Hospitals, hotels and warehouses move linen, meals and stock in wheeled cage carts, and staff lose hours pushing them. They need an indoor lifting delivery robot: a low, self-driving carrier that goes under a standing cart, lifts it clear of the floor, takes it to another ward or floor and sets it down.

The carts are fixed. Each is 812 mm wide and 740 mm deep, with an opening underneath 762 mm wide and 245 mm high, less a 56 mm brace across each upper corner. People stop them anywhere, so the load is often not centred on the robot. The robot shares corridors with staff and visitors. It must find its way, notice people, and be stopped by hand from any side. Staff give it orders while standing, and must be able to push it aside if it gives up. It charges itself at a wall station, which will be built to suit it. Staff can also exchange its energy pack without tools.

Floors are dry and smooth, with door sills and short ramps. This is a middle-priced product: cost matters, but so do uptime and easy repair.

| Target | Value |
|---|---|
| Robots a year | 500 |
| Load, cart included | 300 kg |
| Cart lifted off the floor | at least 30 mm, within 8 s |
| Speed | 1.0 m/s |
| Emergency stop from full speed, laden, also down the ramp | within 1.0 m |
| Ramp / sill | 5° / 10 mm |
| Aisle, with cart | 900 mm |
| Robot length / height with its load raised | at most 1,050 / 1,500 mm |
| Robot mass | at most 135 kg |
| Mixed work on one charge | 6 h |
| Pack exchange | within 1 min |

# The design

**What 300 kg on a ramp asks**

I take 420 kg for robot and load. On 5° the slope pulls with 420 × 9.81 × sin 5° = 359 N. With 2 % rolling drag that makes 441 N.

The deck lifts 300 kg plus about 33 kg of deck, mast and fittings (an estimate), or 3.3 kN. The load may sit off centre. I size for a cart standing 193 mm behind the axle, and for 300 kg centred up to 250 mm ahead of it.

**Layout choices**

| Question | Chosen | Rejected | Why it loses |
|---|---|---|---|
| Drive | two coaxial hub motors, 170 mm tyres | one steered drive wheel | it needs 441 N × 0.085 m = 37 N m alone; the motor peaks at 30 |
| Tyre pressure | rockers loaded by the payload | springs alone | at a grip of 0.5 they must press with 882 N always, of an empty weight of 1,130 N |
| Lift | four screws, one belt | scissor | 500 mm arms starting 70 mm high need 3.3 kN × 500/70 = 24 kN |
| Mast | on the deck | on the frame, through the deck | the deck's hole would shear past it for 50 mm |

**Keeping the tyres on the floor**

Each rocker is 12 mm plate. Its pivot is 200 mm ahead of the axle, with a castor ahead of that. Two rear castors complete the support. With 300 kg over the axle, 365/565 of the load goes to the pivots and 87/287 of that to the tyres. That is 290 N each, on top of about 300 N empty (an estimate). The ramp then needs a grip of 441/1,180 = 0.37. With the cart set back it needs 0.5 or more, as the slope also shifts weight to the rear.

Each wheel needs 19 N m on the ramp. That is above the motor's rated 10 but below its peak of 30, so long ramps are a heating question. On the level 3.5 N m is enough.

With the load far forward a tyre carries about 0.8 kN, 52 mm outside the rocker. At the axle's flats this gives 41.6 N m / 630 mm³ = 66 MPa, against a yield of about 305 for C45. The notch at the flats' ends, and the 13.6 mm neck under the nut's preload, have yet to be worked out.

A spring-applied brake of 32 N m on each wheel holds 2 × 32/0.085 = 753 N against the ramp's 359.

**Fitting a lift under 245 mm**

The lowered deck is at 230 mm, and the 2 mm rubber strips on it stay 13 mm below the cart. A 50 mm stroke therefore lifts the cart by 37 mm. Under the 12 mm deck lies an 8 mm steel carrier on four Tr20x4 screws. Four 20 mm guide posts take the side loads. Braking at 1.8 m/s² puts 333 × 1.8/4 = 150 N on each post. With the deck up, the 20 mm stem ends 73 mm above the middle of its guide bush, which gives 11 N m / 785 mm³ = 14 MPa.

At a rated 4.1 kN and 30 % efficiency the screws need 4,100 × 0.004/(2π × 0.3) = 8.7 N m in all. A 200 W, 3,000 rpm servo through 24:1 offers 15 N m before gearbox losses. It turns the screws at 125 rpm, so the stroke takes 6 s. The 36-tooth pulleys have a pitch radius of 28.65 mm, so the belt pulls 304 N of its allowed 420. At its full 15.3 N m the motor would pull 533 N, so the lift drive's current is capped at 75 % of the motor's rating, which makes 400 N.

An off-centre cart can put about 1.9 kN on one screw. Each screw has two 7201 angular contact bearings, which also take the belt's side pull. Legs and posts are bolted through wide holes in the carrier and tightened last, so that welding errors do not bind the lift.

**Pieces at 500 a year**

| Pieces | Material | Process and what it asks |
|---|---|---|
| Frame, rockers, carrier | S235 | laser and weld; mostly flat plates, accurate holes drilled after welding |
| Brackets, spring bridges | S235 | laser and bend |
| Axles, pins, guide posts | C45 | turned; posts hardened and ground |
| Wheel covers, screw housings, lift legs | 6061-T6 | turned; bearing seat and spigot in one chucking |
| Deck | 6061-T6 | routed from plate, turned over once |
| Mast | 6063-T6 | own extrusion with four screw ports |
| Lid and hatches | 5052-H32 | laser |
| Shells, top covers, wheel arches, head | ABS | injection moulded; draft, even walls |
| Lamp lenses | PC | injection moulded |
| Skids | PA6 | sawn from bar, bevelled and drilled |
| Tyres / bumpers | NR / EPDM | compression moulded |

One top cover serves front and rear, turned half round. Motors, brakes, drives, screws, bearings, castors, lidars, cameras and computers are bought.

**Seeing, stopping and wiring**

Two lidars stand at opposite corners and look out through the slot under the deck. Stereo cameras watch the front and the floor ahead. People are noticed through these and the computer alone, not through the stop channels. ISO 3691-4 asks for performance level d there, which isn't shown; safety-rated scanners may have to take the lidars' place. Staff give orders on a 10.1 inch touch screen at the top of the mast, about 1.2 m up. Stop buttons sit on the mast and on two diagonal corners. With both bumper strips they feed two channels, which cut the drives and close the wheel brakes. Whoever stands behind a carried cart finds only the rear button, 88 mm up and about 160 mm under the cart's edge. Stopping from any side is missed there, and needs a further button within reach, perhaps by radio. A hold-to-run button on the mast frees the brakes for pushing, as long as the pack has some charge left. For a dead pack it needs a small battery of its own. Its charging and its place have yet to be worked out; until then pushing aside is missed with a dead pack, and a charged one must go in first.

The 48 V, 20 Ah pack slides in from the rear. Its 52 cells of 5 Ah, 21.55 mm thick and 70 high, stand in eleven rows of five: 108 of the case's 112 mm across, 237 of the 284 mm before the handle's well, and 70 of the 78 mm under its groove. The hub motors' leads leave through hollow axles, with slack for the rockers. The head's loom runs down inside the mast, hangs in a loop that follows the stroke, and ends in one plug.

**Building and opening it**

1. Weld, drill and coat the frame. Slide the rockers in from the front, then fit pins, brakes and hub motors from the side.
2. Lay the belt in, fit screws and gearmotor, then posts, electrics and lid.
3. Bolt on the carrier, then shells and covers, then the deck with its finished mast.

For service the deck comes off. Two hatches then lift out through windows in the carrier, and the lift stays aligned. Castors and skids are changed from below.

**Check against the brief**

| Target | Verdict |
|---|---|
| 500 a year | processes suit it; neither pieces nor tooling costed, so the middle price is still to be shown |
| 300 kg | lift met, rated 4.1 kN against 3.3; whole robot to be proof-loaded |
| 30 mm in 8 s | met: 37 mm, full stroke in 6 s |
| 1.0 m/s | met as rated, 112 rpm at the wheel |
| Stop within 1.0 m | to be tested: 0.28 m level and 0.53 m down the ramp by brake torque, plus 0.1 m for each 0.1 s before the brakes bite; about 0.8 m down it with a set-back load and a grip of 0.7 |
| 5° ramp | torque met at peak rating; motor heating, and grip with a set-back load, to be tested; missed downhill with 300 kg more than about 180 mm ahead of the axle, as the skids then drag |
| 10 mm sill | missed from rest when laden; with a run-up, to be tested |
| 900 mm aisle | met with the cart's castors trailing: about 840 mm over hinges and brake pedals, if it steers within the 30 mm left on each side, to be tested; missed if they stand sideways, about 940 mm over their pedals; before lifting it clear, the deck draws the cart 150 mm forward, nearly six times their 26 mm trail, so that they trail; that they stay so in the air is to be tested |
| Length, height | met: 925 mm, and 1,336 mm raised |
| 135 kg | likely met: 116 kg is specified, but summed pieces come nearer 123 kg, without the strips, rollers and small battery still missing; to be weighed |
| 6 h | to be tested: 960 Wh / 120 W = 8.0 h when new, and 6.4 h when aged to 80 %; 15 Ah would give 6.0 h, with no reserve for ageing; about 5.5 h if always laden and moving |
| Exchange in 1 min | to be tested: two quarter-turn studs and a handle |
| Charging itself | docking to be tested; through the rear contacts 20 Ah at 5 A take at least 4 h |
| Another floor | to be worked out: how it calls and rides the building's lifts |

**Weak spots**

- A 75 mm castor needs 0.93 of its load as push to climb 10 mm. For the front pair that is 1.2 kN from the payload alone when it is centred over the axle, and the motors peak at 706 N. Larger castors find no room under the lift. Will the buyer allow wedge strips at the sills?
- The pivots are the foremost supports. A pull of about 130 N at the head can tip the empty body forward (an estimate). 300 kg set 250 mm ahead nearly does so at rest: about the pivots, 72 mm up, 2,943 × 0.05 = 147 N m against 130 × 1.15 = 150. An emergency stop then tips it. It leans by 15/233, or 3.7°, and then stands on two nylon skids under the frame's front edge, 233 mm ahead of the pivots. They are 15 mm over the floor; the foot of a ramp asks for (433 − 287) × tan 5° = 13 mm and a sill for 10. With the load's centre 0.8 m up (an estimate) and leant 47 mm forward, the weights hold about the skids with 2,943 × 0.136 + 1,130 × 0.433 = 890 N m against the stop's 1.8 × (300 × 0.8 + 116 × 0.3) = 495. From the brakes alone the skids then push with about 2.4 kN. Beside the fan the base plate alone would see 2,400 × 153/1,430 = 257 MPa, too much for S235, so a rib behind each skid leads the push into the front wall. The skids also rub, which those 495 N m leave out. If they come to bear the whole 416 kg, the weights hold only up to a grip of 890/(416 × 9.81 × 0.66) = 0.33, and dry nylon may have more. That they slide easily enough, and also catch the swing, is to be tested. Down a 5° ramp the slope adds 0.86 × (300 × 0.73 + 116 × 0.23) = 211 N m about the pivots, so such a load stands on the skids without any stop and drags them along. Only up to about 180 mm ahead of the axle does it stay off them there. Rollers in the skids' place must cure this and the rubbing; their room and strength have yet to be worked out.
- With a high load set back, braking in reverse should stay near 1 m/s². The brakes give 1.8, so the controller must hold laden reversing to 0.2 m/s. If all that motion went into tipping, it would raise the common centre of mass by 0.2²/(2 × 9.81) = 2.0 mm. With that centre 0.66 m up (an estimate), a body that bears 1 m/s² only falls over after 0.66/(2 × 9.81²) = 3.4 mm. Down a ramp the slope alone takes 9.81 × sin 5° = 0.86 of that 1 m/s², so there the controller must never reverse it laden; the inertial unit tells it the slope. Starting forward tips it the same way, and at their peak the motors could give (706 − 82)/420 = 1.5 m/s² on the level. The controller must therefore start a load with at most 0.5 m/s², and with 0.1 up a ramp.
- The deck closes to 4 mm above the top cover, and the lidars do not see all of that gap. It sinks slowly, with lamps and a spoken warning. Switch strips under the deck must reverse the lift, along that gap and over the two lidars, where only 3 mm stay. The mast's 16-pole plug is full and needs more poles for them. This guard is missed so far: strips thin enough for the 3 mm, their leads and the larger plug have yet to be worked out.
- Cart castor pedals that point inward leave only about 5 mm beside a centred robot. Unless tests show that it centres itself that well, the buyer must be asked to have them turned outward.
- Nothing latches the cart to the deck. An emergency stop asks for a friction of 1.8/9.81 = 0.18 between them at 300 kg. With an empty cart of about 44 kg it is harsher: at a grip of 0.7 the tyres brake with 0.7 × 2 × (300 + 290 × 44/300) = 480 N, which asks for 480/(164 × 9.81) = 0.30 and must be tested. Bare paint under a steel cart may not give that, so four rubber strips are bonded across the deck.

**It can still pinch**

The switch strips with their larger plug, the small battery that frees the brakes, the rollers in the skids' place, and the stop button for those behind a cart are not in the model that follows. They hold up its release, and so do the tests of skids and rubber.

design.py (build123d, millimetres) builds the pieces and their assembly, and ends with product, the parts list, where each made piece names the folder of its shop programs. Its other words: bodies: what moves as one, the first standing still; joins: how the copies of a body hold; joints: a tree, each at 0 in the pose drawn; stops: copies that meet at the end of a range; couples: gears, screws, belts and cables; rolls: how it runs on the floor; springs: their two ends; cables: drawn only; order: each copy with the way it comes from, and how far; show: about six seconds of the product at work; along: threaded on before the wire is fixed; carries: the load of its use; yearly: how many are made in a year; spec: the ratings, loads, sizes and flows of such a product; drives: what moves each axis; tools: tool points with their payload. Part 1 of 5:

FILE: design.py
"""Lifting delivery robot, 300 kg, drawn with its deck raised under a cage cart. It faces -y; its left side is +x."""
import math
from functools import cache

from build123d import *


# ---- Body: plan at the foot of the shells, and heights over the floor
BODY_W, BODY_L, END_R, CORNER_R = 609, 914, 900, 170
CORNER = (BODY_W / 2 - CORNER_R, BODY_L / 2 - END_R + math.sqrt((END_R - CORNER_R) ** 2 - (BODY_W / 2 - CORNER_R) ** 2))
WALL, GRIP = 3, 0.02  # bearing seats are N7: so much under size
ROOT_R, SHUT_OFF = 1.3, 3  # inside corners of the mouldings, and the lean of edges along which the halves of a mould shut
EDGE_BREAK = 0.3  # on the cut edges of large plates that a hand meets
SKIRT_Z, SHOULDER_Z, BROW_Z, LEDGE_Z = 28, 162, 170, 177
LEAN, SHOULDER_IN, LEDGE_IN, FACET = 2.3, 26, 44, (3.2, 2)
BROW_TOP_X, BROW_FOOT_X = 165, 205
PANEL_Z, LAMP_Z, WINDOW_TOP = 75, 139, 159.5
LAMP_JOINT, REAR_LAMP_W, BEVEL, PANEL_SEAM, SEAM = (-68, -62), 106, (3.5, 1.1), 0.5, 0.3
REBATE, LEDGE, GLUE = 1.6, 3, 0.1  # panel and lenses are bonded onto a ledge in the wall
SCOOP_R, SCOOP_DEPTH, SCOOP_Z, SCOOP_ANGLE = 194, 3.2, (58, 122), 36
EYE_X, EYE_Z, EYE = 110, 151, (40, 12)
CUP, CUP_Z, CUP_FLOOR_R, CUP_WALL, CUP_RING, STOP_OFFSET = (60, 40), 88, 153, 2, (3, 1.5), -10
STOP_KEY, STOP_BODY = (1.7, 9.8), 20
ARCH_Z, ARCH_R, ARCH_X, STUB_Y, ARCH_SCREW = 95, 98, 240, 140, (128, 42)
BUMPER_Z, BUMPER_OUT, STRIP = (30, 54), 5.5, (2, 10)
UPSTAND_W, UPSTAND_L, UPSTAND_Z, UPSTAND_R, UPSTAND_CUT, NOTCH = 524, 696, 214, 110, 112, (133, 13)
FENCE_T, FENCE_DRAFT, COVER_SEAM = 2.8, 1.1, 0.2
SPRUE_IN, SPRUE_ROOM = 35, (10, 0.8)  # the top cover is relieved over the sprue's stub on the shell's ledge
COVER_SCREWS = [(s * x, -y) for x, y in ((68, 418), (200, 388), (268, 285), (268, 145)) for s in (1, -1)]
LIDAR_AT, LIDAR_D, LIDAR_Z, LIDAR_PCD = (-210, -333), 46, 134, 56
LIDAR_BRACKET, LIDAR_FOOT_X = (-116, -142, -243, 60, 3), -126  # foot, web, tip, width, thickness
BUTTON_AT, BUTTON_HOLE, STOP_HOLE = (226, -358), 19.2, 16.2
DOOR_W, DOOR_Z, DOOR_STUD, DOOR_PAD = 168, (58, 152), (73, 105), (49, 12, 60)
CHARGE_X, CHARGE_Z, CHARGE = 140, 80, (64, 36)
SIDE_COVER_AT, SIDE_COVER = (240, 126), (120, 38)  # behind the right wheel

# ---- Welded frame
FRAME_T, PLATE, BASE_Z, TOP_Z, TOP_IN = 6, 5, 25, 103, 29
FLOOR, TOP = BASE_Z + FRAME_T, TOP_Z + FRAME_T
SIDE_X, CROSS_Y, LUG_X, TAB_W = 180, 235, 240, 24
FRONT_CASTOR, REAR_CASTOR = (200, -312), (190, 340)  # the front pair stands on the swing arms, the rear pair on the frame
CASTOR_AT = [(s * x, y) for x, y in (FRONT_CASTOR, REAR_CASTOR) for s in (1, -1)]
CASTOR_D, CASTOR_TRAIL, CASTOR_ROOM = 75, 25, (73, 70)
CASTOR_PLATE, CASTOR_HOLES, PAD_T = (100, 85, 6), (80, 60), 8  # EN 12532 plate
RIB_X, RIB_END, SEAT_END = (110, 265), (402, 310), 406  # two ribs and the rear wall box in each rear castor
# Two skids catch the body when a load set far forward tips it. A rib stands behind each: where it begins across, its front end, and the radius of its hollow corner
SKID, SKID_AT, SKID_HOLES, SKID_SINK, FRONT_RIB = (70, 24, 10), (102.5, -424), [(20, 0), (-20, 0)], 2, (100, -415, 45)
BATTERY, BATTERY_Y, BATTERY_Z, BATTERY_PLAY, BATTERY_KEY = (112, 320, 86), 124, 62, 2, (30, 10, 6)  # the play holds on each side and on top
BAY_T, BAY_STRIP, WELD_GAP, GATE_Y, GATE_W, HOOP_Y = 2, (20, 300, 2), 0.5, 440, 176, 132
BAY_W, BAY_Z = BATTERY[0] + 2 * (BATTERY_PLAY + BAY_STRIP[2] + BAY_T), BATTERY_Z - BAY_STRIP[2] - BAY_T

# ---- Drive wheels; sizes along the axle count from the robot's middle plane
WHEEL_D, TYRE_X, RIM_X, RIM_D, RIM_BORE = 170, (245, 293), (242, 292), 132, 104
BACK_D, BACK_END, MAGNET_D, WEB_X, STACK_X, INNER_PCD = 146, 288, 133, 285, (249.5, 279.5), 139  # the motor under the tyre
AXLE_Z = WHEEL_D / 2
CAP_X, CAP_PCD, CAP_SCREWS, SPOKES, SPOKE = 305, 114, 6, 8, (12, 40, 4, 1.5)
AXLE_X, AXLE_D, AXLE_FLATS, AXLE_BORE, AXLE_KEY = (188, 299), 20, 16, 8.5, (264, 18, 6)
INNER_BEARING_X, COLLAR_X, OUTER_BEARING_X, SEAL_X = 240, (252, 262), 290, 227
NECK_X, NECK_D, NECK_FLATS, BRAKE_D, BRAKE_L, BRAKE_PCD = 226, 46, 42, 122, 20, 110
DISC_D, DISC_T, SPLINE = 100, 4, (24, 54, 58)  # teeth, root and tip
# The pivots are the frame's foremost supports, and stand ahead of the lift's front legs: 300 kg may be centred 250 ahead of the axle, or 110 kg stand 330 ahead
ARM_X, ARM_T, ARM_HALF, PIVOT, SWING = 205, 12, 24, (-200, 72), 3.5  # the foot of a 5 degree ramp takes 3.2 degrees
ARM_MID = ARM_X + ARM_T / 2
BOSS_D, BOSS_L, BUSH, PIN_D, BOLT_HOLE = 32, 45.5, (26, 15, 32, 3), 20, 12.2
LUG_HOLE, LUG_W, PIN_HEAD_L, PIN_RECESS = 25, 56, 11, (19, 5)
SPRING_Y, TAIL_Z, SEAT_T, SEAT_H, BUFFER, BUMP_STOP = 84, (64, 82), 3, 10, (20, 15), (25, 40)
SPRING_D, SPRING_WIRE, SPRING_COILS, SPRING_FITTED, SPRING_FREE = 40, 3.6, 7, 72, 97  # 127 N on each rocker's tail
BRIDGE_T, BRIDGE_R, BRIDGE_X, BRIDGE_SCREW_X = 8, 12, (126, 176, 232), 153
BRIDGE_Z, BRIDGE_W = TAIL_Z[1] + 2 * SEAT_T + SPRING_FITTED, 48

# ---- Lift
STROKE, OVERRUN, LEAD, GEARING = 50, 2, 4, 24
JACK_AT = [(140, -185), (140, 185), (-140, 185), (-140, -185)]
POST_Y = (-150, 190)  # the front pair sinks behind the rockers' pivots
POST_AT = [(s * 234, y) for y in POST_Y for s in (1, -1)]
HOUSING_Z, HOUSING_D, HOUSING_FLANGE, HOUSING_PCD = 68, 44, (72, 8), 58
SCREW_D, SCREW_ROOT, SCREW_Z, SCREW_NECK = 20, 15.4, (26, 124, 214), 3  # Tr20x4, whose root is 15.5
NUT_Z, NUT_D, NUT_FLANGE, NUT_PCD = 182, 30, (50, 10), 40
BUSH_L, BUSH_FLANGE, BUSH_PCD, POST_D, POST_HEAD_D = 42, (54, 8), 43, 20, 28
PULLEY_Z, PULLEY_TEETH, BELT_PITCH, BELT_W, BELT_BACK, BELT_LAND = 38, 36, 5, 15, 1.2, 0.6
PULLEY_R, BELT_Z = PULLEY_TEETH * BELT_PITCH / (2 * math.pi), PULLEY_Z + 2.5
DRIVE_AT, IDLER_AT, IDLER_D = (0, -185), [(-66, -167.3), (66, -167.3)], 32  # for a belt of 1595
DRIVE_Z, DRIVE_POSTS, GEARBOX, GEARBOX_PCD = 71, [(sx * 58, y) for y in (-214, -112) for sx in (1, -1)], 66, 70
MOTOR_Z = DRIVE_Z + PLATE + 44
LIMIT_X, LIMIT_Y, LIMIT_Z, FLAG_X = -94, 24, (124.5, 173.5), -76
LID_Z, LID_T, LID_IN = 186, 1.2, 6
LID_POSTS = [*[(s * x, y) for x, y in ((113, -275), (232, -112), (225, 128), (150, 310)) for s in (1, -1)], (0, 47)]
# The carrier has a T-shaped window at each end, and the lid a hatch under each. By end: the T's top edge and the tip of its stem
WINDOW_X, WINDOW_Y, STEM_X, WINDOW_ENDS = 212, 152, 108, {-1: (-10, -328), 1: (50, 268)}
HATCH_IN, HATCH_LAP, HATCH_SCREW_IN, HATCH_SCREW_X, CLINCH_HOLE = 3, 5, 10, 60, 5.4
MAST_SOCKET_AT, MAST_SOCKET, MAST_SOCKET_PITCH, MAST_PLUG = (134, -325), (26, 14, 9), 36, (28, 18, 12)

# ---- Deck, mast and head, raised
DECK_W, DECK_L, DECK_T, DECK_END_R, DECK_CORNER_R, DECK_Z = 600, 860, 12, 1100, 165, 230 + STROKE
GRIP_STRIP, GRIP_Y = (580, 30, 2), (90, 235)  # rubber across the deck's face, clear of its screws
CARRIER_T, RAIL, RAIL_X, RAIL_L = 8, 20, 229, POST_Y[1] - POST_Y[0] - POST_HEAD_D - 8
FLOATING = {5: (6.6, 54, 3.5), 8: (10, 18, 5)}  # screws of legs and posts: their holes in the carrier, and the pocket over them in the deck
CARRIER_Z = DECK_Z - DECK_T - CARRIER_T
DECK_SCREWS = [(sx * x, sy * y) for x, y in ((120, 288), (215, 185), (120, 0)) for sx in (1, -1) for sy in ((1, -1) if y else (1,))]
MAST_W, MAST_D, MAST_WALL, MAST_Y, MAST_TOP, MAST_STOP_Z = 92, 42, 3, -373, 1185, 883
HATCH_D, RELEASE_Z = 28, 1130  # in the mast's back
MAST_PORTS = [(sx * 27, sy * 13) for sx in (1, -1) for sy in (1, -1)]
FOOT_SCREWS = [(sx * x, y) for x, y in ((87, -20), (54, 55)) for sx in (1, -1)]
LOOM_SLOT, LOOM_COVER, LOOM_COVER_SCREWS, CLIP_Y = 16, (40, -14, 42), [(14.5, 0), (-14.5, 0)], -287
TRIM, TRIM_SCREWS = (156, 56, 3), [(sx * 64, sy * 13) for sx in (1, -1) for sy in (1, -1)]
HEAD_Y, HEAD_Z, HEAD_TILT, HEAD_WALL, HEAD_DEPTH = MAST_Y - 22, 1220, 30, 2.5, 62
HEAD = Plane((0, HEAD_Y, HEAD_Z), x_dir=(1, 0, 0), z_dir=(0, -math.cos(math.radians(HEAD_TILT)), math.sin(math.radians(HEAD_TILT))))
# depth behind the glass, width, lower end, upper end, radius of the ends, radius of the corners
HEAD_ROWS = [(0, 170, -127, 127, 3000, 16), (4, 173, -136, 133, 500, 18), (56, 176, -139, 155, 420, 22)]
GLASS, LCD, HEAD_BOSSES = (164, 248, 2, 13), (143, 228, 8), [(sx * 58, sy * 122) for sx in (1, -1) for sy in (1, -1)]
CHIN_SLOT, CHIN_DEPTH, TURRET_Y, TURRET_Z = (54, 12), 24, MAST_Y + 70, 1331.2
CHIN_FLARE = [(135.2, 0, 0), (142, 36, 16)]  # down the head, and how much wider and higher than the slot
GLASS_ROOM, TAPE, BRACKET_T, NECK_T = 1.1, (8, 0.8), 2, 4
GLASS_BED = GLASS[2] + TAPE[1]
BRACKET_DEPTH = HEAD_DEPTH - HEAD_WALL - NECK_T
SCREEN_BOARD_HOLES = [(sx * 52, y) for sx in (1, -1) for y in (14, 70)]

# ---- Electrics: name -> (middle, size, height of its seat)
UNITS = {
    "computer": ((0, -300), (170, 100, 42), TOP),
    "wheel drive": ((-135, -81), (74, 130, 34), TOP),
    "lift drive": ((-96, 300), (60, 116, 30), TOP),
    "converter": ((96, 300), (60, 116, 28), TOP),
    "inertial unit": ((0, 0), (60, 36, 14), FLOOR),
    "precharge resistor": ((-138, 126), (60, 16, 14), TOP),
    "brake resistor": ((55, -35), (30, 110, 16), FLOOR),
}
CONTACTOR_AT, AERIAL_AT = [(92, 88), (-92, 88)], [(258, -226), (-258, 226), (-258, -226)]
FUSE_AT, FUSE_HOLDER, FUSE_Z, FUSE_WINDOW, FUSE_PITCH = (74, 424), (20, 24, 64), 76, (18, 34), 10
TRAY_AT, TRAY, BOARD, BOARD_HOLES = (141, -81), (104, 128, 2), (90, 120, 1.6), (81, 111)
LAMP_BOARD, LAMP_POSTS, LAMP_BOARD_R = (98, 16, 1.6), 84, 150
FAN_AT, FAN_HOLES, FAN_H, GUARD_T, SPEAKER_AT, SPEAKER_HOLES = (0, -305), 71.5, 25, 4, (0, -400), 68
EYE_BRACKET_Y, SOCKET_Y, STRIP_LEAD_X = -414, 100, 50
# the safety board's sockets: name -> (x, y, poles)
SOCKETS = {"supply": (-39, 45, 2), "contactor 1": (-39, 34, 4), "contactor 2": (-39, 22.5, 4), "drives": (-39, 4.5, 8), "right brake": (-39, -12, 2), "computer": (-39, -21.5, 5), "mast stop": (-39, -33, 4),
           "release": (-39, -44, 3), "front stop": (-26, -54, 4), "front bumper": (-14, -54, 4), "front right lamp": (-4, -54, 2), "front left lamp": (39, -44, 2), "button": (39, -36, 2), "left brake": (39, -28, 2),
           "rear stop": (39, -18, 4), "rear bumper": (39, -6.5, 4), "rear right lamp": (39, 4, 2), "rear left lamp": (39, 12, 2), "dock": (39, 42, 3), "battery": (-24, 54, 4)}

# ---- Cage cart, about its own middle at the underside of its base frame
CART_AT = (-24, 193, DECK_Z + GRIP_STRIP[2])
CART_W, CART_L, CART_H, TUBE, TUBE_WALL, DOOR_TUBE, SHELF_T = 812, 740, 1046, 25, 1.2, 20, 1.2
CAGE_L, SHELF_PITCH, CART_LEG, BRACE, BRACE_TUBE, BEARER_X = CART_L - TUBE, 407, 150, 56, 20, 200
MESH_PITCH, WIRE, HINGE_Z, HINGE_L, CART_WHEEL, CART_CASTOR_H = 90, 3, (197, 870), 86, 63, 95
HINGE_PIN, HINGE_LEAF = 5.5, 20
LEG_PLATE_T, BOLT_TRAVEL, BOLT_OUT = 10, 16, 11
DOOR_LEAF = (CART_W / 2 - 2, CART_H - TUBE - 4)

UP, DOWN = (0, 0, 1), (0, 0, -1)
BOTTOM = (Align.CENTER, Align.CENTER, Align.MIN)


# ================================================================ Features that many pieces share
def plan(width, length, end_r, corner_r):
    """Straight sides, crowned ends and round corners."""
    x = width / 2 - corner_r
    y = length / 2 - end_r + math.sqrt((end_r - corner_r) ** 2 - x ** 2)
    meet = (x * end_r / (end_r - corner_r), y + corner_r * math.sqrt(1 - (x / (end_r - corner_r)) ** 2))
    with BuildSketch(mode=Mode.PRIVATE) as outline:
        with BuildLine():
            for s in (1, -1):
                Line((s * width / 2, -s * y), (s * width / 2, s * y))
                RadiusArc((s * width / 2, s * y), (s * meet[0], s * meet[1]), -corner_r)
                ThreePointArc((s * meet[0], s * meet[1]), (0, s * length / 2), (-s * meet[0], s * meet[1]))
                RadiusArc((-s * meet[0], s * meet[1]), (-s * width / 2, s * y), -corner_r)
        make_face()
    return outline.face()


def body_plan(inset):
    return plan(BODY_W - 2 * inset, BODY_L - 2 * inset, END_R - inset, CORNER_R - inset)


def ruled(faces):
    return Solid.make_loft([face.outer_wire() for face in faces], ruled=True)


def hull(rows):
    """The body's plan, lofted through rows of (inset, height)."""
    return ruled([Pos(0, 0, z) * body_plan(inset) for inset, z in rows])


def lean(z):
    """How far the shell's wall has leant in at this height."""
    return LEAN * (z - SKIRT_Z) / (SHOULDER_Z - SKIRT_Z)


def rounded_at(shape, z, radius):
    """The shape with the edges that lie level at this height rounded."""
    return shape.fillet(radius, [edge for edge in shape.edges() if all(abs((edge @ k).Z - z) < 0.01 for k in (0, 0.5, 1))])


def wall_hull(inset, low, high):
    return hull([(inset + lean(low), low), (inset + lean(high), high)])


def turned(profile):
    """A solid of revolution about z, from (diameter, z) corners."""
    return Solid.revolve(Face(Wire.make_polygon([(d / 2, 0, z) for d, z in profile])), 360, Axis.Z)


def ring(outer, bore, low, high):
    return turned([(bore, low), (outer, low), (outer, high), (bore, high)])


def block(xs, ys, zs):
    return Solid.make_box(abs(xs[1] - xs[0]), abs(ys[1] - ys[0]), abs(zs[1] - zs[0]), Plane((min(xs), min(ys), min(zs))))


def rod(d, start, way, length):
    return Solid.make_cylinder(d / 2, length, Plane(start, z_dir=way))


def circle_of(pcd, count, start=0, centre=(0, 0)):
    turns = [math.radians(start + 360 * k / count) for k in range(count)]
    return [(centre[0] + pcd / 2 * math.cos(t), centre[1] + pcd / 2 * math.sin(t)) for t in turns]


def square_of(a, b=None, centre=(0, 0)):
    return [(centre[0] + sx * a / 2, centre[1] + sy * (b or a) / 2) for sx in (1, -1) for sy in (1, -1)]


def holes(points, d, low, high):
    return [rod(d, (x, y, low), UP, high - low) for x, y in points]


PITCH = {3: 0.5, 4: 0.7, 5: 0.8, 6: 1, 8: 1.25, 10: 1.5}
CLEAR = {3: 3.4, 4: 4.5, 5: 5.5, 6: 6.6, 8: 9}
SINK = {3: 6.9, 4: 9.2, 5: 11.4, 6: 13.7, 8: 18.2}


def blind(size, depth, start, way):
    """A tapped blind hole: the thread, three pitches of core hole and the drill's point."""
    core, end = size - PITCH[size], depth + 3 * PITCH[size]
    return Plane(start, z_dir=way) * turned([(0, 0), (size, 0), (size, depth), (core, depth), (core, end), (0, end + 0.3 * core)])


def countersunk(points, size, face, depth):
    """Clearance holes, sunk for ISO 10642 heads at height face; depth is negative from above."""
    cone = math.copysign((SINK[size] - CLEAR[size]) / 2, depth)
    return [Pos(x, y, face) * turned([(0, 0), (SINK[size], 0), (CLEAR[size], cone), (CLEAR[size], depth), (0, depth)]) for x, y in points]


def folded(line, thickness, radius):
    """The section of a bent sheet: its middle line, with the inside radius of its bends."""
    with BuildSketch(mode=Mode.PRIVATE) as section:
        with BuildLine():
            FilletPolyline(*line, radius=radius + thickness / 2)
        trace(line_width=thickness)
    return section.sketch


def corner(side=1, end=-1):
    """The frame at a corner's centre whose -y points out along the diagonal; end is -1 at the front."""
    return Location((side * CORNER[0], end * CORNER[1], 0), (0, 0, side * (45 if end < 0 else 135)))


# ================================================================ Shells and covers
def brow(wall):
    """The front wall stands higher over the dark panel."""
    rise = hull([(wall + lean(150), 150), (wall + lean(BROW_Z - wall), BROW_Z - wall), (SHOULDER_IN + wall / 3, LEDGE_Z - wall)])
    with BuildPart(mode=Mode.PRIVATE) as part:
        with BuildSketch(Plane.XZ.offset(CORNER[1])):
            half = [(BROW_FOOT_X, 155 - wall), (BROW_FOOT_X, SHOULDER_Z - wall), (BROW_TOP_X - 40, BROW_Z + 9 - wall)]
            Polygon(*half, *[(-x, z) for x, z in half[::-1]], align=None)
        extrude(amount=BODY_L / 2)
        add(rounded_at(rise, BROW_Z - wall, ROOT_R) if wall else rise, mode=Mode.INTERSECT)
    return part.part


def scoop_floor(top, wall=0.0, thinner=0.0):
    """The cone on which the front left corner is hollowed, or its back, where the wall thins upward; above the hollow it runs on nearly upright."""
    low, high = SCOOP_Z
    d = 2 * (SCOOP_R - wall)
    away, turn = CORNER_R - lean(low) + 0.3 - SCOOP_R, math.radians(SCOOP_ANGLE)
    slope = 2 * (SCOOP_DEPTH - thinner + lean(high) - lean(low)) / (high - low)
    neck = d - slope * (high - low)
    cone = turned([(0, 40), (d + slope * (low - 40), 40), (neck, high), (neck - 0.03 * (top - high), top), (0, top)])
    return Pos(CORNER[0] + away * math.sin(turn), -CORNER[1] - away * math.cos(turn)) * Rot(0, 0, 135) * cone


def scoop():
    """What the hollow under the left lamp takes from the wall: crisp at its top and front, running out behind and below."""
    low, high = SCOOP_Z
    rims = []
    for out, grow in ((140, 0), (175, 9)):
        with BuildSketch(Plane.XZ.offset(out), mode=Mode.PRIVATE) as rim:
            Polygon((-68 - grow, low - 10), (110, low - 10), (110, high - 6 + grow), (-52 - grow, high - 6 + grow), align=None)
            fillet(rim.vertices().group_by(Axis.Y)[-1].sort_by(Axis.X)[0], 8 + grow)
        rims.append(rim.sketch.face())
    return corner() * ruled(rims) - scoop_floor(LEDGE_Z)


@cache
def shell_body(front):
    """The outer skin, solid."""
    with BuildPart(mode=Mode.PRIVATE) as body:
        add(hull([(0, SKIRT_Z), (lean(SHOULDER_Z - FACET[1]), SHOULDER_Z - FACET[1]), (LEAN + FACET[0], SHOULDER_Z + FACET[1]), (SHOULDER_IN, LEDGE_Z)]))
        if front:
            add(brow(0))
            add([scoop(), scoop().mirror(Plane.YZ)], mode=Mode.SUBTRACT)
    return body.part


@cache
def shell_room(front):
    """What the core of the mould fills."""
    with BuildPart(mode=Mode.PRIVATE) as room:
        knee = SHOULDER_Z - 2
        add(rounded_at(hull([(WALL + lean(SKIRT_Z - 5), SKIRT_Z - 5), (WALL + lean(knee), knee), (SHOULDER_IN + 1, LEDGE_Z - WALL)]), knee, ROOT_R))
        if front:
            add(brow(WALL))
            with BuildPart(mode=Mode.PRIVATE) as pad:  # the wall follows the hollow
                with BuildSketch(Plane.XZ.offset(CORNER[1] + 5)):
                    Polygon((196, 45), (320, 45), (320, LEDGE_Z), (193, LEDGE_Z), align=None)
                extrude(amount=200)
                add(scoop_floor(LEDGE_Z + 1, WALL - 0.5, 1.2), mode=Mode.SUBTRACT)
            add([pad.part, pad.part.mirror(Plane.YZ)], mode=Mode.SUBTRACT)
    return room.part


def arch_face(x, radius):
    """A wheel arch's section at x: a half round on two legs that spread a little."""
    with BuildSketch(Plane.YZ.offset(x), mode=Mode.PRIVATE) as face:
        with BuildLine():
            ThreePointArc((-radius, ARCH_Z), (0, ARCH_Z + radius), (radius, ARCH_Z))
            Polyline((radius, ARCH_Z), (radius + 1.5, 10), (-radius - 1.5, 10), (-radius, ARCH_Z))
        make_face()
    return face.sketch.face()


def arch_openings():
    """The wheel openings, and the slots that pass over the arch screws."""
    y, z = ARCH_SCREW
    with BuildPart(mode=Mode.PRIVATE) as left:
        extrude(arch_face(ARCH_X - 5, ARCH_R + 0.2), amount=90, dir=(1, 0, 0))
        with BuildSketch(Plane.YZ.offset(BODY_W / 2 - 10)):
            with Locations((y, z - 12), (-y, z - 12)):
                Trapezoid(10, 40, 88)
        extrude(amount=20)
    return [*left.solids(), *left.part.mirror(Plane.YZ).solids()]


def through_corner(face):
    """A sketch on XZ, pushed out through the wall in a corner's frame."""
    return Solid.extrude(face, (0, -220, 0))


def front_window(shrink=0.0, ledge=0.0):
    """The left half of the opening for the dark panel and the lamp, in the corner's frame; over the cameras it has no ledge."""
    with BuildSketch(Plane.XZ, mode=Mode.PRIVATE) as window:
        Polygon((-250, PANEL_Z), (-91, PANEL_Z), (-74, LAMP_Z), (82, LAMP_Z), (96, WINDOW_TOP), (-250, WINDOW_TOP), align=None)
        fillet(window.vertices().filter_by_position(Axis.X, -100, -70), 9)
        if shrink + ledge:
            offset(amount=-shrink - ledge, kind=Kind.INTERSECTION)
        if ledge:
            with Locations((-90 - shrink, WINDOW_TOP - shrink)):
                Rectangle(150, 20, align=Align.MAX)
    return through_corner(window.sketch.face())


def across(left):
    """A shape in the left front corner's frame, and its mirror image, joined in the middle."""
    half = (corner() * left) & block((0, 400), (-600, 0), (0, 300))
    return half.fuse(half.mirror(Plane.YZ))


def behind(depth):
    """All that lies deeper than this under the wall's face, round the windows."""
    return wall_hull(depth, PANEL_Z - 15, WINDOW_TOP + 15)


def lamp_side(shift):
    """All on the lamp's side of its joint with the dark panel."""
    low, high = LAMP_JOINT
    return through_corner(Face(Wire.make_polygon([(low + shift - 1, 0, LAMP_Z - 3), (120, 0, LAMP_Z - 3), (120, 0, WINDOW_TOP + 3), (high + shift + 1, 0, WINDOW_TOP + 3)])))


def corner_slot(width, height, z, radius):
    with BuildSketch(Plane.XZ.offset(100), mode=Mode.PRIVATE) as slot:
        with Locations((0, z)):
            SlotOverall(width, height) if radius is None else RectangleRounded(width, height, radius)
    return through_corner(slot.sketch.face())


def rear_lamp_window(shrink=0.0):
    return corner_slot(REAR_LAMP_W - 2 * shrink, WINDOW_TOP - LAMP_Z - 2 * shrink, (WINDOW_TOP + LAMP_Z) / 2, 5 - shrink)


def rear_opening(x, y, z, width, height):
    """Runs out through the back along the left diagonal, as the mould's slide does; its size holds at y."""
    with BuildSketch(Plane.XZ.offset(12 - y), mode=Mode.PRIVATE) as opening:
        with Locations((x - 12, z)):
            RectangleRounded(width, height, 5)
    return Solid.extrude(opening.sketch.face(), (24, 24, 0))


def door_opening(play=0.0):
    left = rear_opening(0, BODY_L / 2 - 8, sum(DOOR_Z) / 2, DOOR_W - 2 * play, DOOR_Z[1] - DOOR_Z[0] - 2 * play) & block((0, 200), (400, 500), (0, 200))
    return left.fuse(left.mirror(Plane.YZ))


def charge_opening():
    return rear_opening(CHARGE_X, 443, CHARGE_Z, CHARGE[0] + 14, CHARGE[1])


def side_opening(shrink=0.0):
    """Its ends are bevelled, so that the mould's diagonal slide draws out of it; its size holds on the wall's face."""
    rims = []
    for out in (-8, 2):
        with BuildSketch(Plane.YZ.offset(lean(SIDE_COVER_AT[1]) - BODY_W / 2 - out), mode=Mode.PRIVATE) as rim:
            with Locations(SIDE_COVER_AT):
                RectangleRounded(SIDE_COVER[0] + 2 * (out - shrink), SIDE_COVER[1] - 2 * shrink, 6 - shrink)
        rims.append(rim.sketch.face())
    return ruled(rims)


def bare_shell(front):
    """One U of the body between the wheel arches, drawn at the front."""
    with BuildPart(mode=Mode.PRIVATE) as shell:
        add(shell_body(front))
        add(shell_room(front), mode=Mode.SUBTRACT)
        add(hull([(LEDGE_IN, LEDGE_Z - 10), (LEDGE_IN, LEDGE_Z + 1)]), mode=Mode.SUBTRACT)
        add(arch_openings(), mode=Mode.SUBTRACT)
        with BuildSketch(Plane.XZ.offset(BODY_L / 2 - 12)):  # the switch strip's lead comes in behind the bumper
            with Locations((STRIP_LEAD_X, BUMPER_Z[0])):
                Trapezoid(10, 34, 88)
        extrude(amount=15, mode=Mode.SUBTRACT)
        add(holes(COVER_SCREWS, CLEAR[4], LEDGE_Z - 5, LEDGE_Z + 1) + holes([BUTTON_AT], 30, LEDGE_Z - 5, LEDGE_Z + 1), mode=Mode.SUBTRACT)
    return shell.solids().sort_by(Axis.Y)[0]


def mullion():
    """A rib behind the dark panel: it ties the brow to the skirt, and leads the melt down."""
    with BuildPart(mode=Mode.PRIVATE) as rib:
        with BuildSketch(Plane.YZ):
            side = [(2, 40), (2, PANEL_Z + LEDGE), (WALL + 0.3, PANEL_Z + LEDGE), (WALL + 0.3, WINDOW_TOP + 2), (1.5, WINDOW_TOP + 4), (1.5, BROW_Z - 2), (12, BROW_Z), (10, 50)]
            Polygon(*[(inset + lean(z) - BODY_L / 2, z) for inset, z in side], align=None)
        extrude(amount=4, both=True)
        with BuildSketch(Plane.XZ.offset(BODY_L / 2 - 30)):
            Polygon((-0.8, 38), (0.8, 38), (2, LEDGE_Z), (-2, LEDGE_Z), align=None)
        extrude(amount=30, mode=Mode.INTERSECT)
    return rib.part


def bevelled(shell, window):
    """The edges that run below and beside a window on the wall's face."""
    under = behind(REBATE / 2).solid()
    return [edge for edge in shell.edges() if PANEL_Z - 0.1 < (at := edge @ 0.5).Z < WINDOW_TOP - 0.1 and window.distance_to(at) < 0.01 and not any(under.is_inside(edge @ k) for k in (0, 1))]


@cache
def make_front_shell():
    window = across(front_window())
    with BuildPart() as shell:
        add(bare_shell(True))
        add(window - behind(REBATE), mode=Mode.SUBTRACT)
        chamfer(bevelled(shell, window), *BEVEL)
        add([across(front_window(0, LEDGE)), corner() * corner_slot(*CUP, CUP_Z, None)], mode=Mode.SUBTRACT)
        add(mullion())
    return shell.part


@cache
def make_rear_shell():
    with BuildPart() as shell:
        add(bare_shell(False), rotation=(0, 0, 180))
        add([corner(side, 1) * cut for side in (1, -1) for cut in (rear_lamp_window() - corner_cone(REBATE), rear_lamp_window(LEDGE))], mode=Mode.SUBTRACT)
        add(corner(-1, 1) * corner_slot(*CUP, CUP_Z, None), mode=Mode.SUBTRACT)
        add([door_opening(), charge_opening()], mode=Mode.SUBTRACT)
        add([side_opening() - behind(REBATE), side_opening(LEDGE)], mode=Mode.SUBTRACT)
    return shell.part


def make_side_cover():
    """Lies flush in the wall, on a ledge."""
    with BuildPart() as cover:
        add(side_opening(PANEL_SEAM))
        add(behind(0), mode=Mode.INTERSECT)
        add(behind(REBATE - GLUE), mode=Mode.SUBTRACT)
    return cover.part


def eye_funnel(side, wall):
    """The recess before a stereo camera; with a wall, the swelling behind it."""
    rims = []
    for x, y, z, width, height in ((EYE_X, -436 + wall, EYE_Z, EYE[0] + 3, EYE[1] + 1), (EYE_X + 10, -456, EYE_Z - 11, 104, 36)):
        with BuildSketch(Plane.XZ.offset(-y), mode=Mode.PRIVATE) as rim:
            with Locations((side * x, z)):
                RectangleRounded(width + 3 * wall, height + 1.2 * wall, 0.45 * height + 0.6 * wall)
        rims.append(rim.sketch.face())
    return ruled(rims)


@cache
def panel_room():
    """All that lies behind the dark panel; the swellings have draft on top."""
    roof = Plane((0, -BODY_L / 2, WINDOW_TOP - PANEL_SEAM)).rotated((-0.6, 0, 0))
    return wall_hull(WALL, PANEL_Z - 20, WINDOW_TOP + 20).cut(*[eye_funnel(side, 2.5).split(roof, Keep.BOTTOM) for side in (1, -1)])


@cache
def make_front_panel():
    lamp = lamp_side(-PANEL_SEAM)
    with BuildPart() as panel:
        add(wall_hull(0, PANEL_Z - 10, WINDOW_TOP + 10))
        add(across(front_window(PANEL_SEAM) - lamp), mode=Mode.INTERSECT)
        add(behind(REBATE - GLUE) - across(front_window(PANEL_SEAM, LEDGE)), mode=Mode.SUBTRACT)
        add(panel_room(), mode=Mode.SUBTRACT)
        add([eye_funnel(side, 0) for side in (1, -1)], mode=Mode.SUBTRACT)
        with BuildSketch(Plane.XZ.offset(425)):
            with Locations((EYE_X, EYE_Z), (-EYE_X, EYE_Z)):
                SlotOverall(*EYE)
        extrude(amount=15, mode=Mode.SUBTRACT)
    return panel.part


def corner_cone(inset):
    """The corner's wall, in the corner's frame."""
    low, high = SKIRT_Z, WINDOW_TOP + 25
    return Rot(0, 0, 90) * turned([(0, low), (2 * (CORNER_R - inset - lean(low)), low), (2 * (CORNER_R - inset - lean(high)), high), (0, high)])


LAMP_MID = (LAMP_Z + WINDOW_TOP) / 2


def lens(window, opening):
    """A lamp's lens in the corner's frame, rebated for the shell's ledge, with two posts for its board."""
    with BuildPart() as part:
        add(corner_cone(0))
        add(corner_cone(WALL), mode=Mode.SUBTRACT)
        add(window, mode=Mode.INTERSECT)
        add(corner_cone(REBATE - GLUE) - opening, mode=Mode.SUBTRACT)
        for x in (-LAMP_POSTS / 2, LAMP_POSTS / 2):
            post = Plane((x, -LAMP_BOARD_R, LAMP_MID), z_dir=(0, -1, 0))
            add(post * turned([(0, 0), (5.6, 0), (6, 11), (0, 11)]))
            add(post * turned([(0, 0), (2.35, 0), (2.15, 9), (0, 9)]), mode=Mode.SUBTRACT)
    return part.part


@cache
def make_left_lens():
    return lens(front_window(SEAM) & lamp_side(0), front_window(SEAM, LEDGE))


def make_right_lens():
    with BuildPart() as part:
        add(mirror(make_left_lens(), Plane.YZ, mode=Mode.PRIVATE))
    return part.part


def make_rear_lens():
    return lens(rear_lamp_window(PANEL_SEAM), rear_lamp_window(SEAM + LEDGE))  # the seam has room for what is left of the gate


CUP_FRAME = Plane((0, -CUP_FLOOR_R, CUP_Z), x_dir=(1, 0, 0), z_dir=(0, -1, 0)).location


def stop_hole():
    """A stop button's hole in a panel whose face is z = 0; the notch keeps it from turning when it is twisted free."""
    width, reach = STOP_KEY
    return [rod(STOP_HOLE, (0, 0, 1), DOWN, 5), block((-width / 2, width / 2), (0, reach), (-4, 1))]


def cup_seat(front, out):
    """The wall round a stop cup as a solid, so much fatter, in the cup's frame; at the front it is hollowed."""
    wall = corner_cone(-out) & (corner().inverse() * scoop_floor(LEDGE_Z, -out)) if front else corner_cone(-out)
    return CUP_FRAME.inverse() * wall


def cup_slot(grow, low, high, draft):
    """The cup's outline from height low to high; it has its size at the wall's face, and narrows inward."""
    with BuildSketch(Plane.XY.offset(low), mode=Mode.PRIVATE) as slot:
        SlotOverall(*[size + 2 * grow - 2 * (CORNER_R - CUP_FLOOR_R - low) * math.tan(math.radians(draft)) for size in CUP])
    return Solid.extrude_taper(slot.sketch.face(), (0, 0, high - low), -draft)


def cup_well(skin=0.0):
    """The well with its rounded floor, so much fatter."""
    return rounded_at(cup_slot(skin - SEAM - CUP_WALL, -skin, 25, 1), -skin, CUP_WALL / 2 + skin)


def stop_cup(front):
    """The yellow well of a stop button; its ring lies on the wall, which so takes the blow. z points out of the body, from the well's floor."""
    width, thickness = CUP_RING
    with BuildPart() as cup:
        add(cup_slot(width, 5, 25, -1) - cup_seat(front, GLUE / 2))
        add(cup_well(CUP_WALL))
        add(cup_seat(front, thickness), mode=Mode.INTERSECT)
        add([cup_well(), *[Pos(STOP_OFFSET, 0) * cut for cut in stop_hole()]], mode=Mode.SUBTRACT)
    return cup.part


def make_stop_cup():
    return stop_cup(True)


def make_rear_stop_cup():
    return stop_cup(False)


def make_battery_door():
    with BuildPart() as door:
        add(wall_hull(0, DOOR_Z[0] - 5, DOOR_Z[1] + 5))
        add(wall_hull(WALL, DOOR_Z[0] - 9, DOOR_Z[1] + 9), mode=Mode.SUBTRACT)
        add(door_opening(0.5), mode=Mode.INTERSECT)
        for x, z in DOOR_STUDS:  # wells for the quarter-turn studs, which seat on the gate
            well = Plane((x, GATE_Y + PLATE, z), x_dir=(1, 0, 0), z_dir=(0, 1, 0))
            add(well * turned([(0, 0), (18, 0), (18.4, 6), (0, 6)]))
            add([well * cut for cut in (*stud_way(-1, 3), turned([(0, 2.5), (13, 2.5), (13.5, 12), (0, 12)]))], mode=Mode.SUBTRACT)
    return door.part


def make_door_pad():
    """Foam inside the door presses the pack onto its socket's face; it is drawn squeezed, by a quarter."""
    _, width, height = DOOR_PAD
    return block((-width / 2, width / 2), (-0.3, 7.4), (-height / 2, height / 2))


def upstand_plan(inset, z):
    """The top cover's fence round the lift: cut across the corners where the lidars stand."""
    x, y, cut = UPSTAND_W / 2 - inset, UPSTAND_L / 2 - inset, UPSTAND_CUT - 0.586 * inset
    with BuildSketch(Plane.XY.offset(z), mode=Mode.PRIVATE) as fence:
        Polygon((x, -y), (x, y - cut), (x - cut, y), (-x, y), (-x, cut - y), (cut - x, -y), align=None)
        square = [v for v in fence.vertices() if abs(v.X) > x - 1 and abs(v.Y) > y - 1]
        fillet([v for v in fence.vertices() if v not in square], 50 - inset)
        fillet([v for v in fence.vertices() if abs(v.X) > x - 1 and abs(v.Y) > y - 1], UPSTAND_R - inset)
    return fence.sketch.face()


def fence_on(base, inset, foot, radius):
    """The fence's outline as a solid that stands on a base, with a radius at its root."""
    with BuildPart(mode=Mode.PRIVATE) as fence:
        add(base)
        extrude(upstand_plan(inset, foot), amount=UPSTAND_Z - foot, dir=UP, taper=FENCE_DRAFT)
        fillet(fence.faces().filter_by(Plane.XY).sort_by(Axis.Z)[1].inner_wires()[0].edges(), radius)
    return fence.part


def cover_room():
    """All that lies under the top cover and within its fence."""
    return fence_on(block((-BODY_W, BODY_W), (-BODY_L, BODY_L), (TOP, LEDGE_Z)), FENCE_T, LEDGE_Z, ROOT_R + FENCE_T)


def cover_openings():
    """Where the fence stops: at its seam with the other cover, and at the notch that passes the mast's foot and loom."""
    crown, slope = ARCH_Z + ARCH_R, math.tan(math.radians(SHUT_OFF))
    with BuildPart(mode=Mode.PRIVATE) as openings:
        with BuildSketch(Plane.YZ):
            near = [(slope * (crown - z) - COVER_SEAM, z) for z in (LEDGE_Z, UPSTAND_Z + 1)]
            Polygon(near[0], (BODY_L, LEDGE_Z), (BODY_L, UPSTAND_Z + 1), near[1], align=None)
        extrude(amount=BODY_W / 2, both=True)
        with BuildSketch(Plane.XZ):
            with Locations((0, UPSTAND_Z)):
                Trapezoid(NOTCH[0], 2 * NOTCH[1], 90 + SHUT_OFF)
        extrude(amount=UPSTAND_L / 2 + 10)
    return openings.part


@cache
def make_top_cover():
    """Front and rear are one piece, turned half round."""
    face = LEDGE_Z + WALL
    with BuildPart() as cover:
        add(fence_on(hull([(SHOULDER_IN + 0.5, LEDGE_Z), (SHOULDER_IN + 1.5, face)]), 0, face, ROOT_R))
        add(cover_room(), mode=Mode.SUBTRACT)
        add(cover_openings(), mode=Mode.SUBTRACT)
        add(arch_openings(), mode=Mode.SUBTRACT)
        d, depth = SPRUE_ROOM
        add(Pos(0, SPRUE_IN - BODY_L / 2, LEDGE_Z) * turned([(0, 0), (d, 0), (d - 2 * depth, depth), (0, depth)]), mode=Mode.SUBTRACT)
        add(countersunk(COVER_SCREWS, 4, face, -WALL - 1), mode=Mode.SUBTRACT)
        add(holes([LIDAR_AT], LIDAR_D + 4, LEDGE_Z - 1, face + 1) + holes([BUTTON_AT], BUTTON_HOLE, LEDGE_Z - 1, face + 1), mode=Mode.SUBTRACT)
    return cover.part


def arch_funnel(wall):
    return ruled([arch_face(ARCH_X, ARCH_R - wall - 1), arch_face(BODY_W / 2 + WALL, ARCH_R - wall)])


ARCH_SOLE = [(x, BUMPER_Z[0] + (BODY_W / 2 + WALL - x) * math.tan(math.radians(SHUT_OFF))) for x in (ARCH_X, BODY_W / 2 + WALL)]  # its legs' lower edge rises inward
ARCH_EDGE = [(BODY_W / 2 + out, z) for out, z in ((WALL, BUMPER_Z[1]), (0.5, BUMPER_Z[1] + 3), (0.5 - LEAN, SHOULDER_Z + 0.5), (-SHOULDER_IN, LEDGE_Z + 1), (-SHOULDER_IN - 9, ARCH_Z + ARCH_R + 1))]


@cache
def make_wheel_arch():
    """The black liner over a wheel, with a foot on each side that carries on the bumper's line."""
    side = BODY_W / 2
    with BuildPart() as arch:
        add(arch_funnel(0))
        with BuildSketch(Plane.XZ.offset(-STUB_Y)):
            Polygon(*ARCH_SOLE, *ARCH_EDGE, (ARCH_X, ARCH_Z + ARCH_R + 1), align=None)
        extrude(amount=2 * STUB_Y, mode=Mode.INTERSECT)
        add(block((side, side + WALL), (-STUB_Y, STUB_Y), BUMPER_Z))
        add(arch_funnel(WALL), mode=Mode.SUBTRACT)
        for y in (ARCH_SCREW[0], -ARCH_SCREW[0]):
            add(rod(CLEAR[4], (side - 1, y, ARCH_SCREW[1]), (1, 0, 0), 6), mode=Mode.SUBTRACT)
    return arch.part


def strip_room(play):
    mid = sum(BUMPER_Z) / 2
    return hull([(-STRIP[0] - play, mid - STRIP[1] / 2 - play), (-STRIP[0] - play, mid + STRIP[1] / 2 + play)])


def bumper_room():
    return wall_hull(0, BUMPER_Z[0] - 1, BUMPER_Z[1] + 1) + strip_room(0.3)


def make_bumper():
    """A rubber band with a round nose; the switch strip lies in a groove at its back."""
    low, high = BUMPER_Z
    nose = [(-2, low), (-4.2, low + 2), (-BUMPER_OUT, low + 7), (-BUMPER_OUT, high - 7), (-4.2, high - 2), (-2, high)]
    with BuildPart() as bumper:
        add(hull(nose))
        add(bumper_room(), mode=Mode.SUBTRACT)
        split(bisect_by=Plane.XZ.offset(STUB_Y + 0.5))
    return bumper.part


def make_switch_strip():
    with BuildPart() as strip:
        add(strip_room(0))
        add(wall_hull(0, *BUMPER_Z), mode=Mode.SUBTRACT)
        split(bisect_by=Plane.XZ.offset(STUB_Y + 4))
    return strip.part


# ================================================================ Deck, mast and head
DECK_EDGE, CLIP_THREAD = 0.8, 6.5


def make_deck():
    """Its face is z = 0."""
    with BuildPart() as deck:
        extrude(plan(DECK_W, DECK_L, DECK_END_R, DECK_CORNER_R), amount=DECK_T, dir=DOWN)
        chamfer(deck.edges().filter_by(Axis.Z, reverse=True), DECK_EDGE)
        with BuildSketch():
            with Locations((0, MAST_Y)):
                SlotOverall(TRIM[0] + 0.6, TRIM[1] + 0.6)
        extrude(amount=-TRIM[2], mode=Mode.SUBTRACT)
        with BuildSketch():
            with Locations((0, MAST_Y)):
                SlotOverall(MAST_W + 1, MAST_D + 1)
        extrude(amount=-DECK_T, mode=Mode.SUBTRACT)
        add(countersunk(DECK_SCREWS + at_mast(FOOT_SCREWS), 6, 0, -DECK_T), mode=Mode.SUBTRACT)
        add(holes(at_mast(TRIM_SCREWS), 3, -DECK_T, 0), mode=Mode.SUBTRACT)
        for points, (_, d, depth) in ((JACK_AT, FLOATING[5]), (POST_AT, FLOATING[8])):
            add(holes(points, d, -DECK_T, depth - DECK_T), mode=Mode.SUBTRACT)
        add(blind(4, CLIP_THREAD, (*CLIP_SCREW, -DECK_T), UP), mode=Mode.SUBTRACT)
    return deck.part

def make_grip_strip():
    """Keeps the cart from sliding in an emergency stop; it lies crosswise, so that the cart's bearers meet it wherever they stand."""
    length, width, t = GRIP_STRIP
    return block((-length / 2, length / 2), (-width / 2, width / 2), (0, t))


def at_mast(points):
    return [(x, MAST_Y + y) for x, y in points]


def make_mast_trim():
    with BuildPart() as trim:
        with BuildSketch():
            SlotOverall(*TRIM[:2])
            SlotOverall(MAST_W + 0.8, MAST_D + 0.8, mode=Mode.SUBTRACT)
        extrude(amount=TRIM[2])
        add(countersunk(TRIM_SCREWS, 3, TRIM[2], -TRIM[2]), mode=Mode.SUBTRACT)
    return trim.part


def make_mast_foot():
    """The loom lies in its slot, and so crosses the top cover's fence within the foot's thickness."""
    with BuildPart() as foot:
        with BuildSketch():
            Polygon((100, -32), (100, 20), (64, 20), (64, 65), (-64, 65), (-64, 20), (-100, 20), (-100, -32), align=None)
            with Locations((0, 40)):
                SlotOverall(100, LOOM_SLOT, rotation=90, mode=Mode.SUBTRACT)
            fillet(vertices().filter_by(lambda v: abs(v.X) > LOOM_SLOT or v.Y > 0), 6)
            with Locations(*FOOT_SCREWS):
                Circle(3, mode=Mode.SUBTRACT)
        extrude(amount=CARRIER_T)
        add(countersunk(MAST_PORTS, 5, 0, CARRIER_T) + holes(LOOM_COVER_SCREWS, 4, 0, CARRIER_T), mode=Mode.SUBTRACT)
    return foot.part


def make_loom_cover():
    width, front, rear = LOOM_COVER
    with BuildPart() as cover:
        with BuildSketch():
            with Locations((0, (front + rear) / 2)):
                RectangleRounded(width, rear - front, 4)
            with Locations(*LOOM_COVER_SCREWS):
                Circle(CLEAR[4] / 2, mode=Mode.SUBTRACT)
        extrude(amount=BRACKET_T)
    return cover.part


# The P-clip that holds the mast's loom under the deck
CLIP_D = 10  # diameter of the cable or bundle that it holds
CLIP_W = 10  # width of the band
CLIP_T = 1.2  # thickness of the band
CLIP_BEND = 1  # inner radius of the upper leg's bend
CLIP_HOLE = 4.4  # screw hole
CLIP_HX = 13.0  # from the cable's axis to the screw
CLIP_END = 18.0  # from the cable's axis to the legs' end
CLIP_SCREW = (CLIP_HX, CLIP_Y)


def make_clip_band():
    r, b = CLIP_D / 2 + CLIP_T / 2, CLIP_BEND + CLIP_T / 2  # to the middle of the band: the loop, the upper leg's bend
    zl, zu = r + CLIP_T / 2, 1.5 * CLIP_T + 0.2
    fall = math.asin((zl - zu - b) / (r + b))
    xb = (r + b) * math.cos(fall)
    deg = math.degrees(fall)
    with BuildPart() as band:
        with BuildLine(Plane.XZ) as path:
            Line((CLIP_END, CLIP_T / 2), (0, CLIP_T / 2))
            CenterArc((0, zl), r, -90, -270 - deg)
            CenterArc((xb, zu + b), b, 180 - deg, 90 + deg)
            Line((xb, zu), (CLIP_END, zu))
        with BuildSketch(Plane(origin=(CLIP_END, 0, CLIP_T / 2), x_dir=(0, 1, 0), z_dir=(-1, 0, 0))):
            Rectangle(CLIP_W, CLIP_T)
        sweep(path=path.line)
        with Locations((CLIP_HX, 0)):
            Cylinder(CLIP_HOLE / 2, 10, mode=Mode.SUBTRACT)
        fillet(band.edges().filter_by(Axis.Z).group_by(Axis.X)[-1], 0.4 * CLIP_W)  # the legs' rounded ends
    return band.part


PORT_THREAD = 18
MAST_L, MAST_STOP, MAST_RELEASE = (z - DECK_Z + DECK_T for z in (MAST_TOP, MAST_STOP_Z, RELEASE_Z))


def mast_section():
    with BuildSketch(mode=Mode.PRIVATE) as section:
        SlotOverall(MAST_W, MAST_D)
        with BuildSketch(mode=Mode.SUBTRACT) as room:
            SlotOverall(MAST_W - 2 * MAST_WALL, MAST_D - 2 * MAST_WALL)
            for x, y in MAST_PORTS:  # screw ports
                with Locations((x, y + math.copysign(5, y))):
                    SlotOverall(20, 10, rotation=90, mode=Mode.SUBTRACT)
            offset(amount=-1.5)
            offset(amount=1.5)
        with Locations(*MAST_PORTS):
            Circle(2.1, mode=Mode.SUBTRACT)
    return section.face()


def make_mast():
    with BuildPart() as mast:
        extrude(mast_section(), amount=MAST_L, dir=UP)
        add(holes(MAST_PORTS, 5, 0, PORT_THREAD) + holes(MAST_PORTS, 5, MAST_L - PORT_THREAD, MAST_L), mode=Mode.SUBTRACT)
        add([Plane((0, -MAST_D / 2, MAST_STOP), x_dir=(1, 0, 0), z_dir=(0, -1, 0)) * cut for cut in stop_hole()], mode=Mode.SUBTRACT)
        add(rod(HATCH_D, (0, MAST_D / 2, MAST_STOP), (0, -1, 0), MAST_WALL + 1), mode=Mode.SUBTRACT)  # the stop button's nut and plug are reached here
        add(rod(BUTTON_HOLE, (0, MAST_D / 2, MAST_RELEASE), (0, -1, 0), MAST_WALL + 1), mode=Mode.SUBTRACT)  # the brakes' release, under the thumb of whoever pushes
    return mast.part


def head_loft(rows):
    return ruled([Pos(0, (low + high) / 2, -depth) * plan(width, high - low, end_r, corner_r) for depth, width, low, high, end_r, corner_r in rows])


def head_row(depth, inset, row=None):
    """The head's outline at a depth behind the glass, or a given row moved there, less an inset."""
    a, b = HEAD_ROWS[1:]
    _, width, low, high, end_r, corner_r = row or [p + (q - p) * (depth - a[0]) / (b[0] - a[0]) for p, q in zip(a, b)]
    return depth, width - 2 * inset, low + inset, high - inset, end_r - inset, corner_r - inset


def in_head(y, z):
    """A point of the robot's middle plane, in the head's frame."""
    return HEAD.to_local_coords(Vector(0, y, z))


UPRIGHT = in_head(0, 1) - in_head(0, 0)
CROWN = Plane(in_head(TURRET_Y, TURRET_Z), z_dir=(0, HEAD_ROWS[2][0] - HEAD_ROWS[1][0], HEAD_ROWS[2][3] - HEAD_ROWS[1][3]))


def head_room():
    floor = GLASS[2] + WALL
    return rounded_at(head_loft([head_row(floor, HEAD_WALL), head_row(HEAD_ROWS[-1][0] + 4, HEAD_WALL)]), -floor, ROOT_R)


def head_bosses():
    """Each boss, and the hole in it that its screw cuts into."""
    boss = turned([(0, -4), (9.6, -4), (8, -BRACKET_DEPTH), (0, -BRACKET_DEPTH)])
    pilot = turned([(0, -BRACKET_DEPTH + 15), (3, -BRACKET_DEPTH + 15), (3.15, -BRACKET_DEPTH), (0, -BRACKET_DEPTH)])
    return [Pos(x, y) * boss for x, y in HEAD_BOSSES], [Pos(x, y) * pilot for x, y in HEAD_BOSSES]


@cache
def make_head_shell():
    """z points out of the glass, y up its slope."""
    bosses, pilots = head_bosses()
    with BuildPart() as head:
        add(head_loft(HEAD_ROWS))
        add(CROWN * turned([(0, 0), (38, 0), (44, -2), (0, -2)]))  # seat of the ceiling camera's window
        add(head_room(), mode=Mode.SUBTRACT)
        add(bosses)
        add(pilots, mode=Mode.SUBTRACT)
        add([Pos(x, y) * turned([(0, 0), (5.6, 0), (4, -BRACKET_DEPTH + 17.5), (0, -BRACKET_DEPTH + 17.5)]) for x, y in HEAD_BOSSES], mode=Mode.SUBTRACT)
        with BuildSketch():
            RectangleRounded(GLASS[0] + 2 * GLASS_ROOM, GLASS[1] + 2 * GLASS_ROOM, GLASS[3] + GLASS_ROOM)
        extrude(amount=-GLASS_BED, mode=Mode.SUBTRACT)
        with BuildSketch():
            RectangleRounded(LCD[0] + 2, LCD[1] + 2, 2)
        extrude(amount=-10, mode=Mode.SUBTRACT)
        with BuildSketch(Plane.XZ.offset(131)):
            with Locations((0, -CHIN_DEPTH)):
                SlotOverall(*CHIN_SLOT)
        extrude(amount=20, taper=-4, mode=Mode.SUBTRACT)
        for down, wider, higher in CHIN_FLARE:
            with BuildSketch(Plane.XZ.offset(down)):
                with Locations((0, -CHIN_DEPTH)):
                    SlotOverall(CHIN_SLOT[0] + wider, CHIN_SLOT[1] + higher)
        loft(ruled=True, mode=Mode.SUBTRACT)
        add(Plane(CROWN.origin, z_dir=(0, 1, 0)) * turned([(0, 9), (22, 9), (20, -16), (0, -16)]), mode=Mode.SUBTRACT)
    return head.part


def mast_shadow(near, far, play):
    """The slot that lets the mast through a sheet between two depths of the head."""
    slope, tilt = math.tan(math.radians(HEAD_TILT)), math.sin(math.radians(HEAD_TILT))
    mid = (MAST_Y - HEAD_Y) / tilt - (near + far) / 2 / slope
    with BuildSketch(mode=Mode.PRIVATE) as slot:
        with Locations((0, mid)):
            RectangleRounded(MAST_W + 2 * play, MAST_D / tilt + (far - near) / slope + 2 * play, MAST_D / 2)
    return slot.face()


BACK_GATE, BACK_STUB = (76, 50), (4, 3.6)  # the sprue's stub stands free beside the bracket


def back_room():
    rim = HEAD_ROWS[-1]
    return head_loft([head_row(rim[0] - 1, HEAD_WALL - 0.5, rim), head_row(HEAD_DEPTH - HEAD_WALL, HEAD_WALL + 2.5, rim)])


def make_head_back():
    rim = HEAD_ROWS[-1]
    with BuildPart() as back:
        add(head_loft([rim, head_row(HEAD_DEPTH - 2, 1.5, rim), head_row(HEAD_DEPTH, 4.5, rim)]))
        add(back_room(), mode=Mode.SUBTRACT)
        floor, (foot, tip) = HEAD_WALL - HEAD_DEPTH, BACK_STUB
        add(Pos(*BACK_GATE) * turned([(0, floor), (foot, floor), (tip, -rim[0]), (0, -rim[0])]))
        extrude(mast_shadow(HEAD_DEPTH - HEAD_WALL, HEAD_DEPTH, 0.6), amount=HEAD_DEPTH + 1, dir=DOWN, mode=Mode.SUBTRACT)
        add(holes(HEAD_BOSSES, CLEAR[4], -HEAD_DEPTH - 1, 0), mode=Mode.SUBTRACT)
    return back.part


def make_screen():
    with BuildPart() as screen:
        with BuildSketch():
            RectangleRounded(*GLASS[:2], GLASS[3])
        extrude(amount=-GLASS[2])
        with BuildSketch(Plane.XY.offset(-GLASS[2])):
            RectangleRounded(*LCD[:2], 2)
        extrude(amount=-LCD[2])
    return screen.part


def make_screen_tape():
    with BuildPart() as tape:
        with BuildSketch(Plane.XY.offset(-GLASS_BED)):
            RectangleRounded(*GLASS[:2], GLASS[3])
            offset(amount=-TAPE[0], mode=Mode.SUBTRACT)
        extrude(amount=TAPE[1])
    return tape.part


# ================================================================ Hub motor and suspension; z runs out along the axle
RIM_THREAD, CAP_T = 6, 4
CAP_HOLES, INNER_HOLES = circle_of(CAP_PCD, CAP_SCREWS, 0), circle_of(INNER_PCD, 8, 0)
CAP_FACE_D, SPIGOT_D, INNER_SPIGOT_D, NECK_FLAT_L = 86, RIM_BORE - 0.12, MAGNET_D - 0.12, 10
SLEEVE_D, SEAL_D, JOURNALS, STATOR_SEAT, FLOAT = 25, 35, (AXLE_D - 0.01, 14.99), AXLE_D + 0.01, 0.3  # the journals are g6, so that the standing rings slide on; the stator's seat is k5
HUB_SEAT = NECK_D + 0.05  # the brake's hub is pressed on here, and this fit alone keeps it in the disc's splines
OUTER_CAP = [(0, CAP_X), (CAP_FACE_D, CAP_X), (102, RIM_X[1] + CAP_T), (RIM_D - 2, RIM_X[1] + CAP_T), (RIM_D, RIM_X[1] + CAP_T - 1), (RIM_D, RIM_X[1]),
             (SPIGOT_D, RIM_X[1]), (SPIGOT_D, RIM_X[1] - 2.5), (SPIGOT_D - 1, RIM_X[1] - 3),
             (33, RIM_X[1] - 3), (32 - GRIP, RIM_X[1] - 2.5), (32 - GRIP, OUTER_BEARING_X + 9), (27, OUTER_BEARING_X + 9), (27, OUTER_BEARING_X + 10.5), (0, OUTER_BEARING_X + 10.5)]
CAP_RECESS = (86, 42, RIM_X[1] - 3, CAP_X - 6)  # room for the encoder
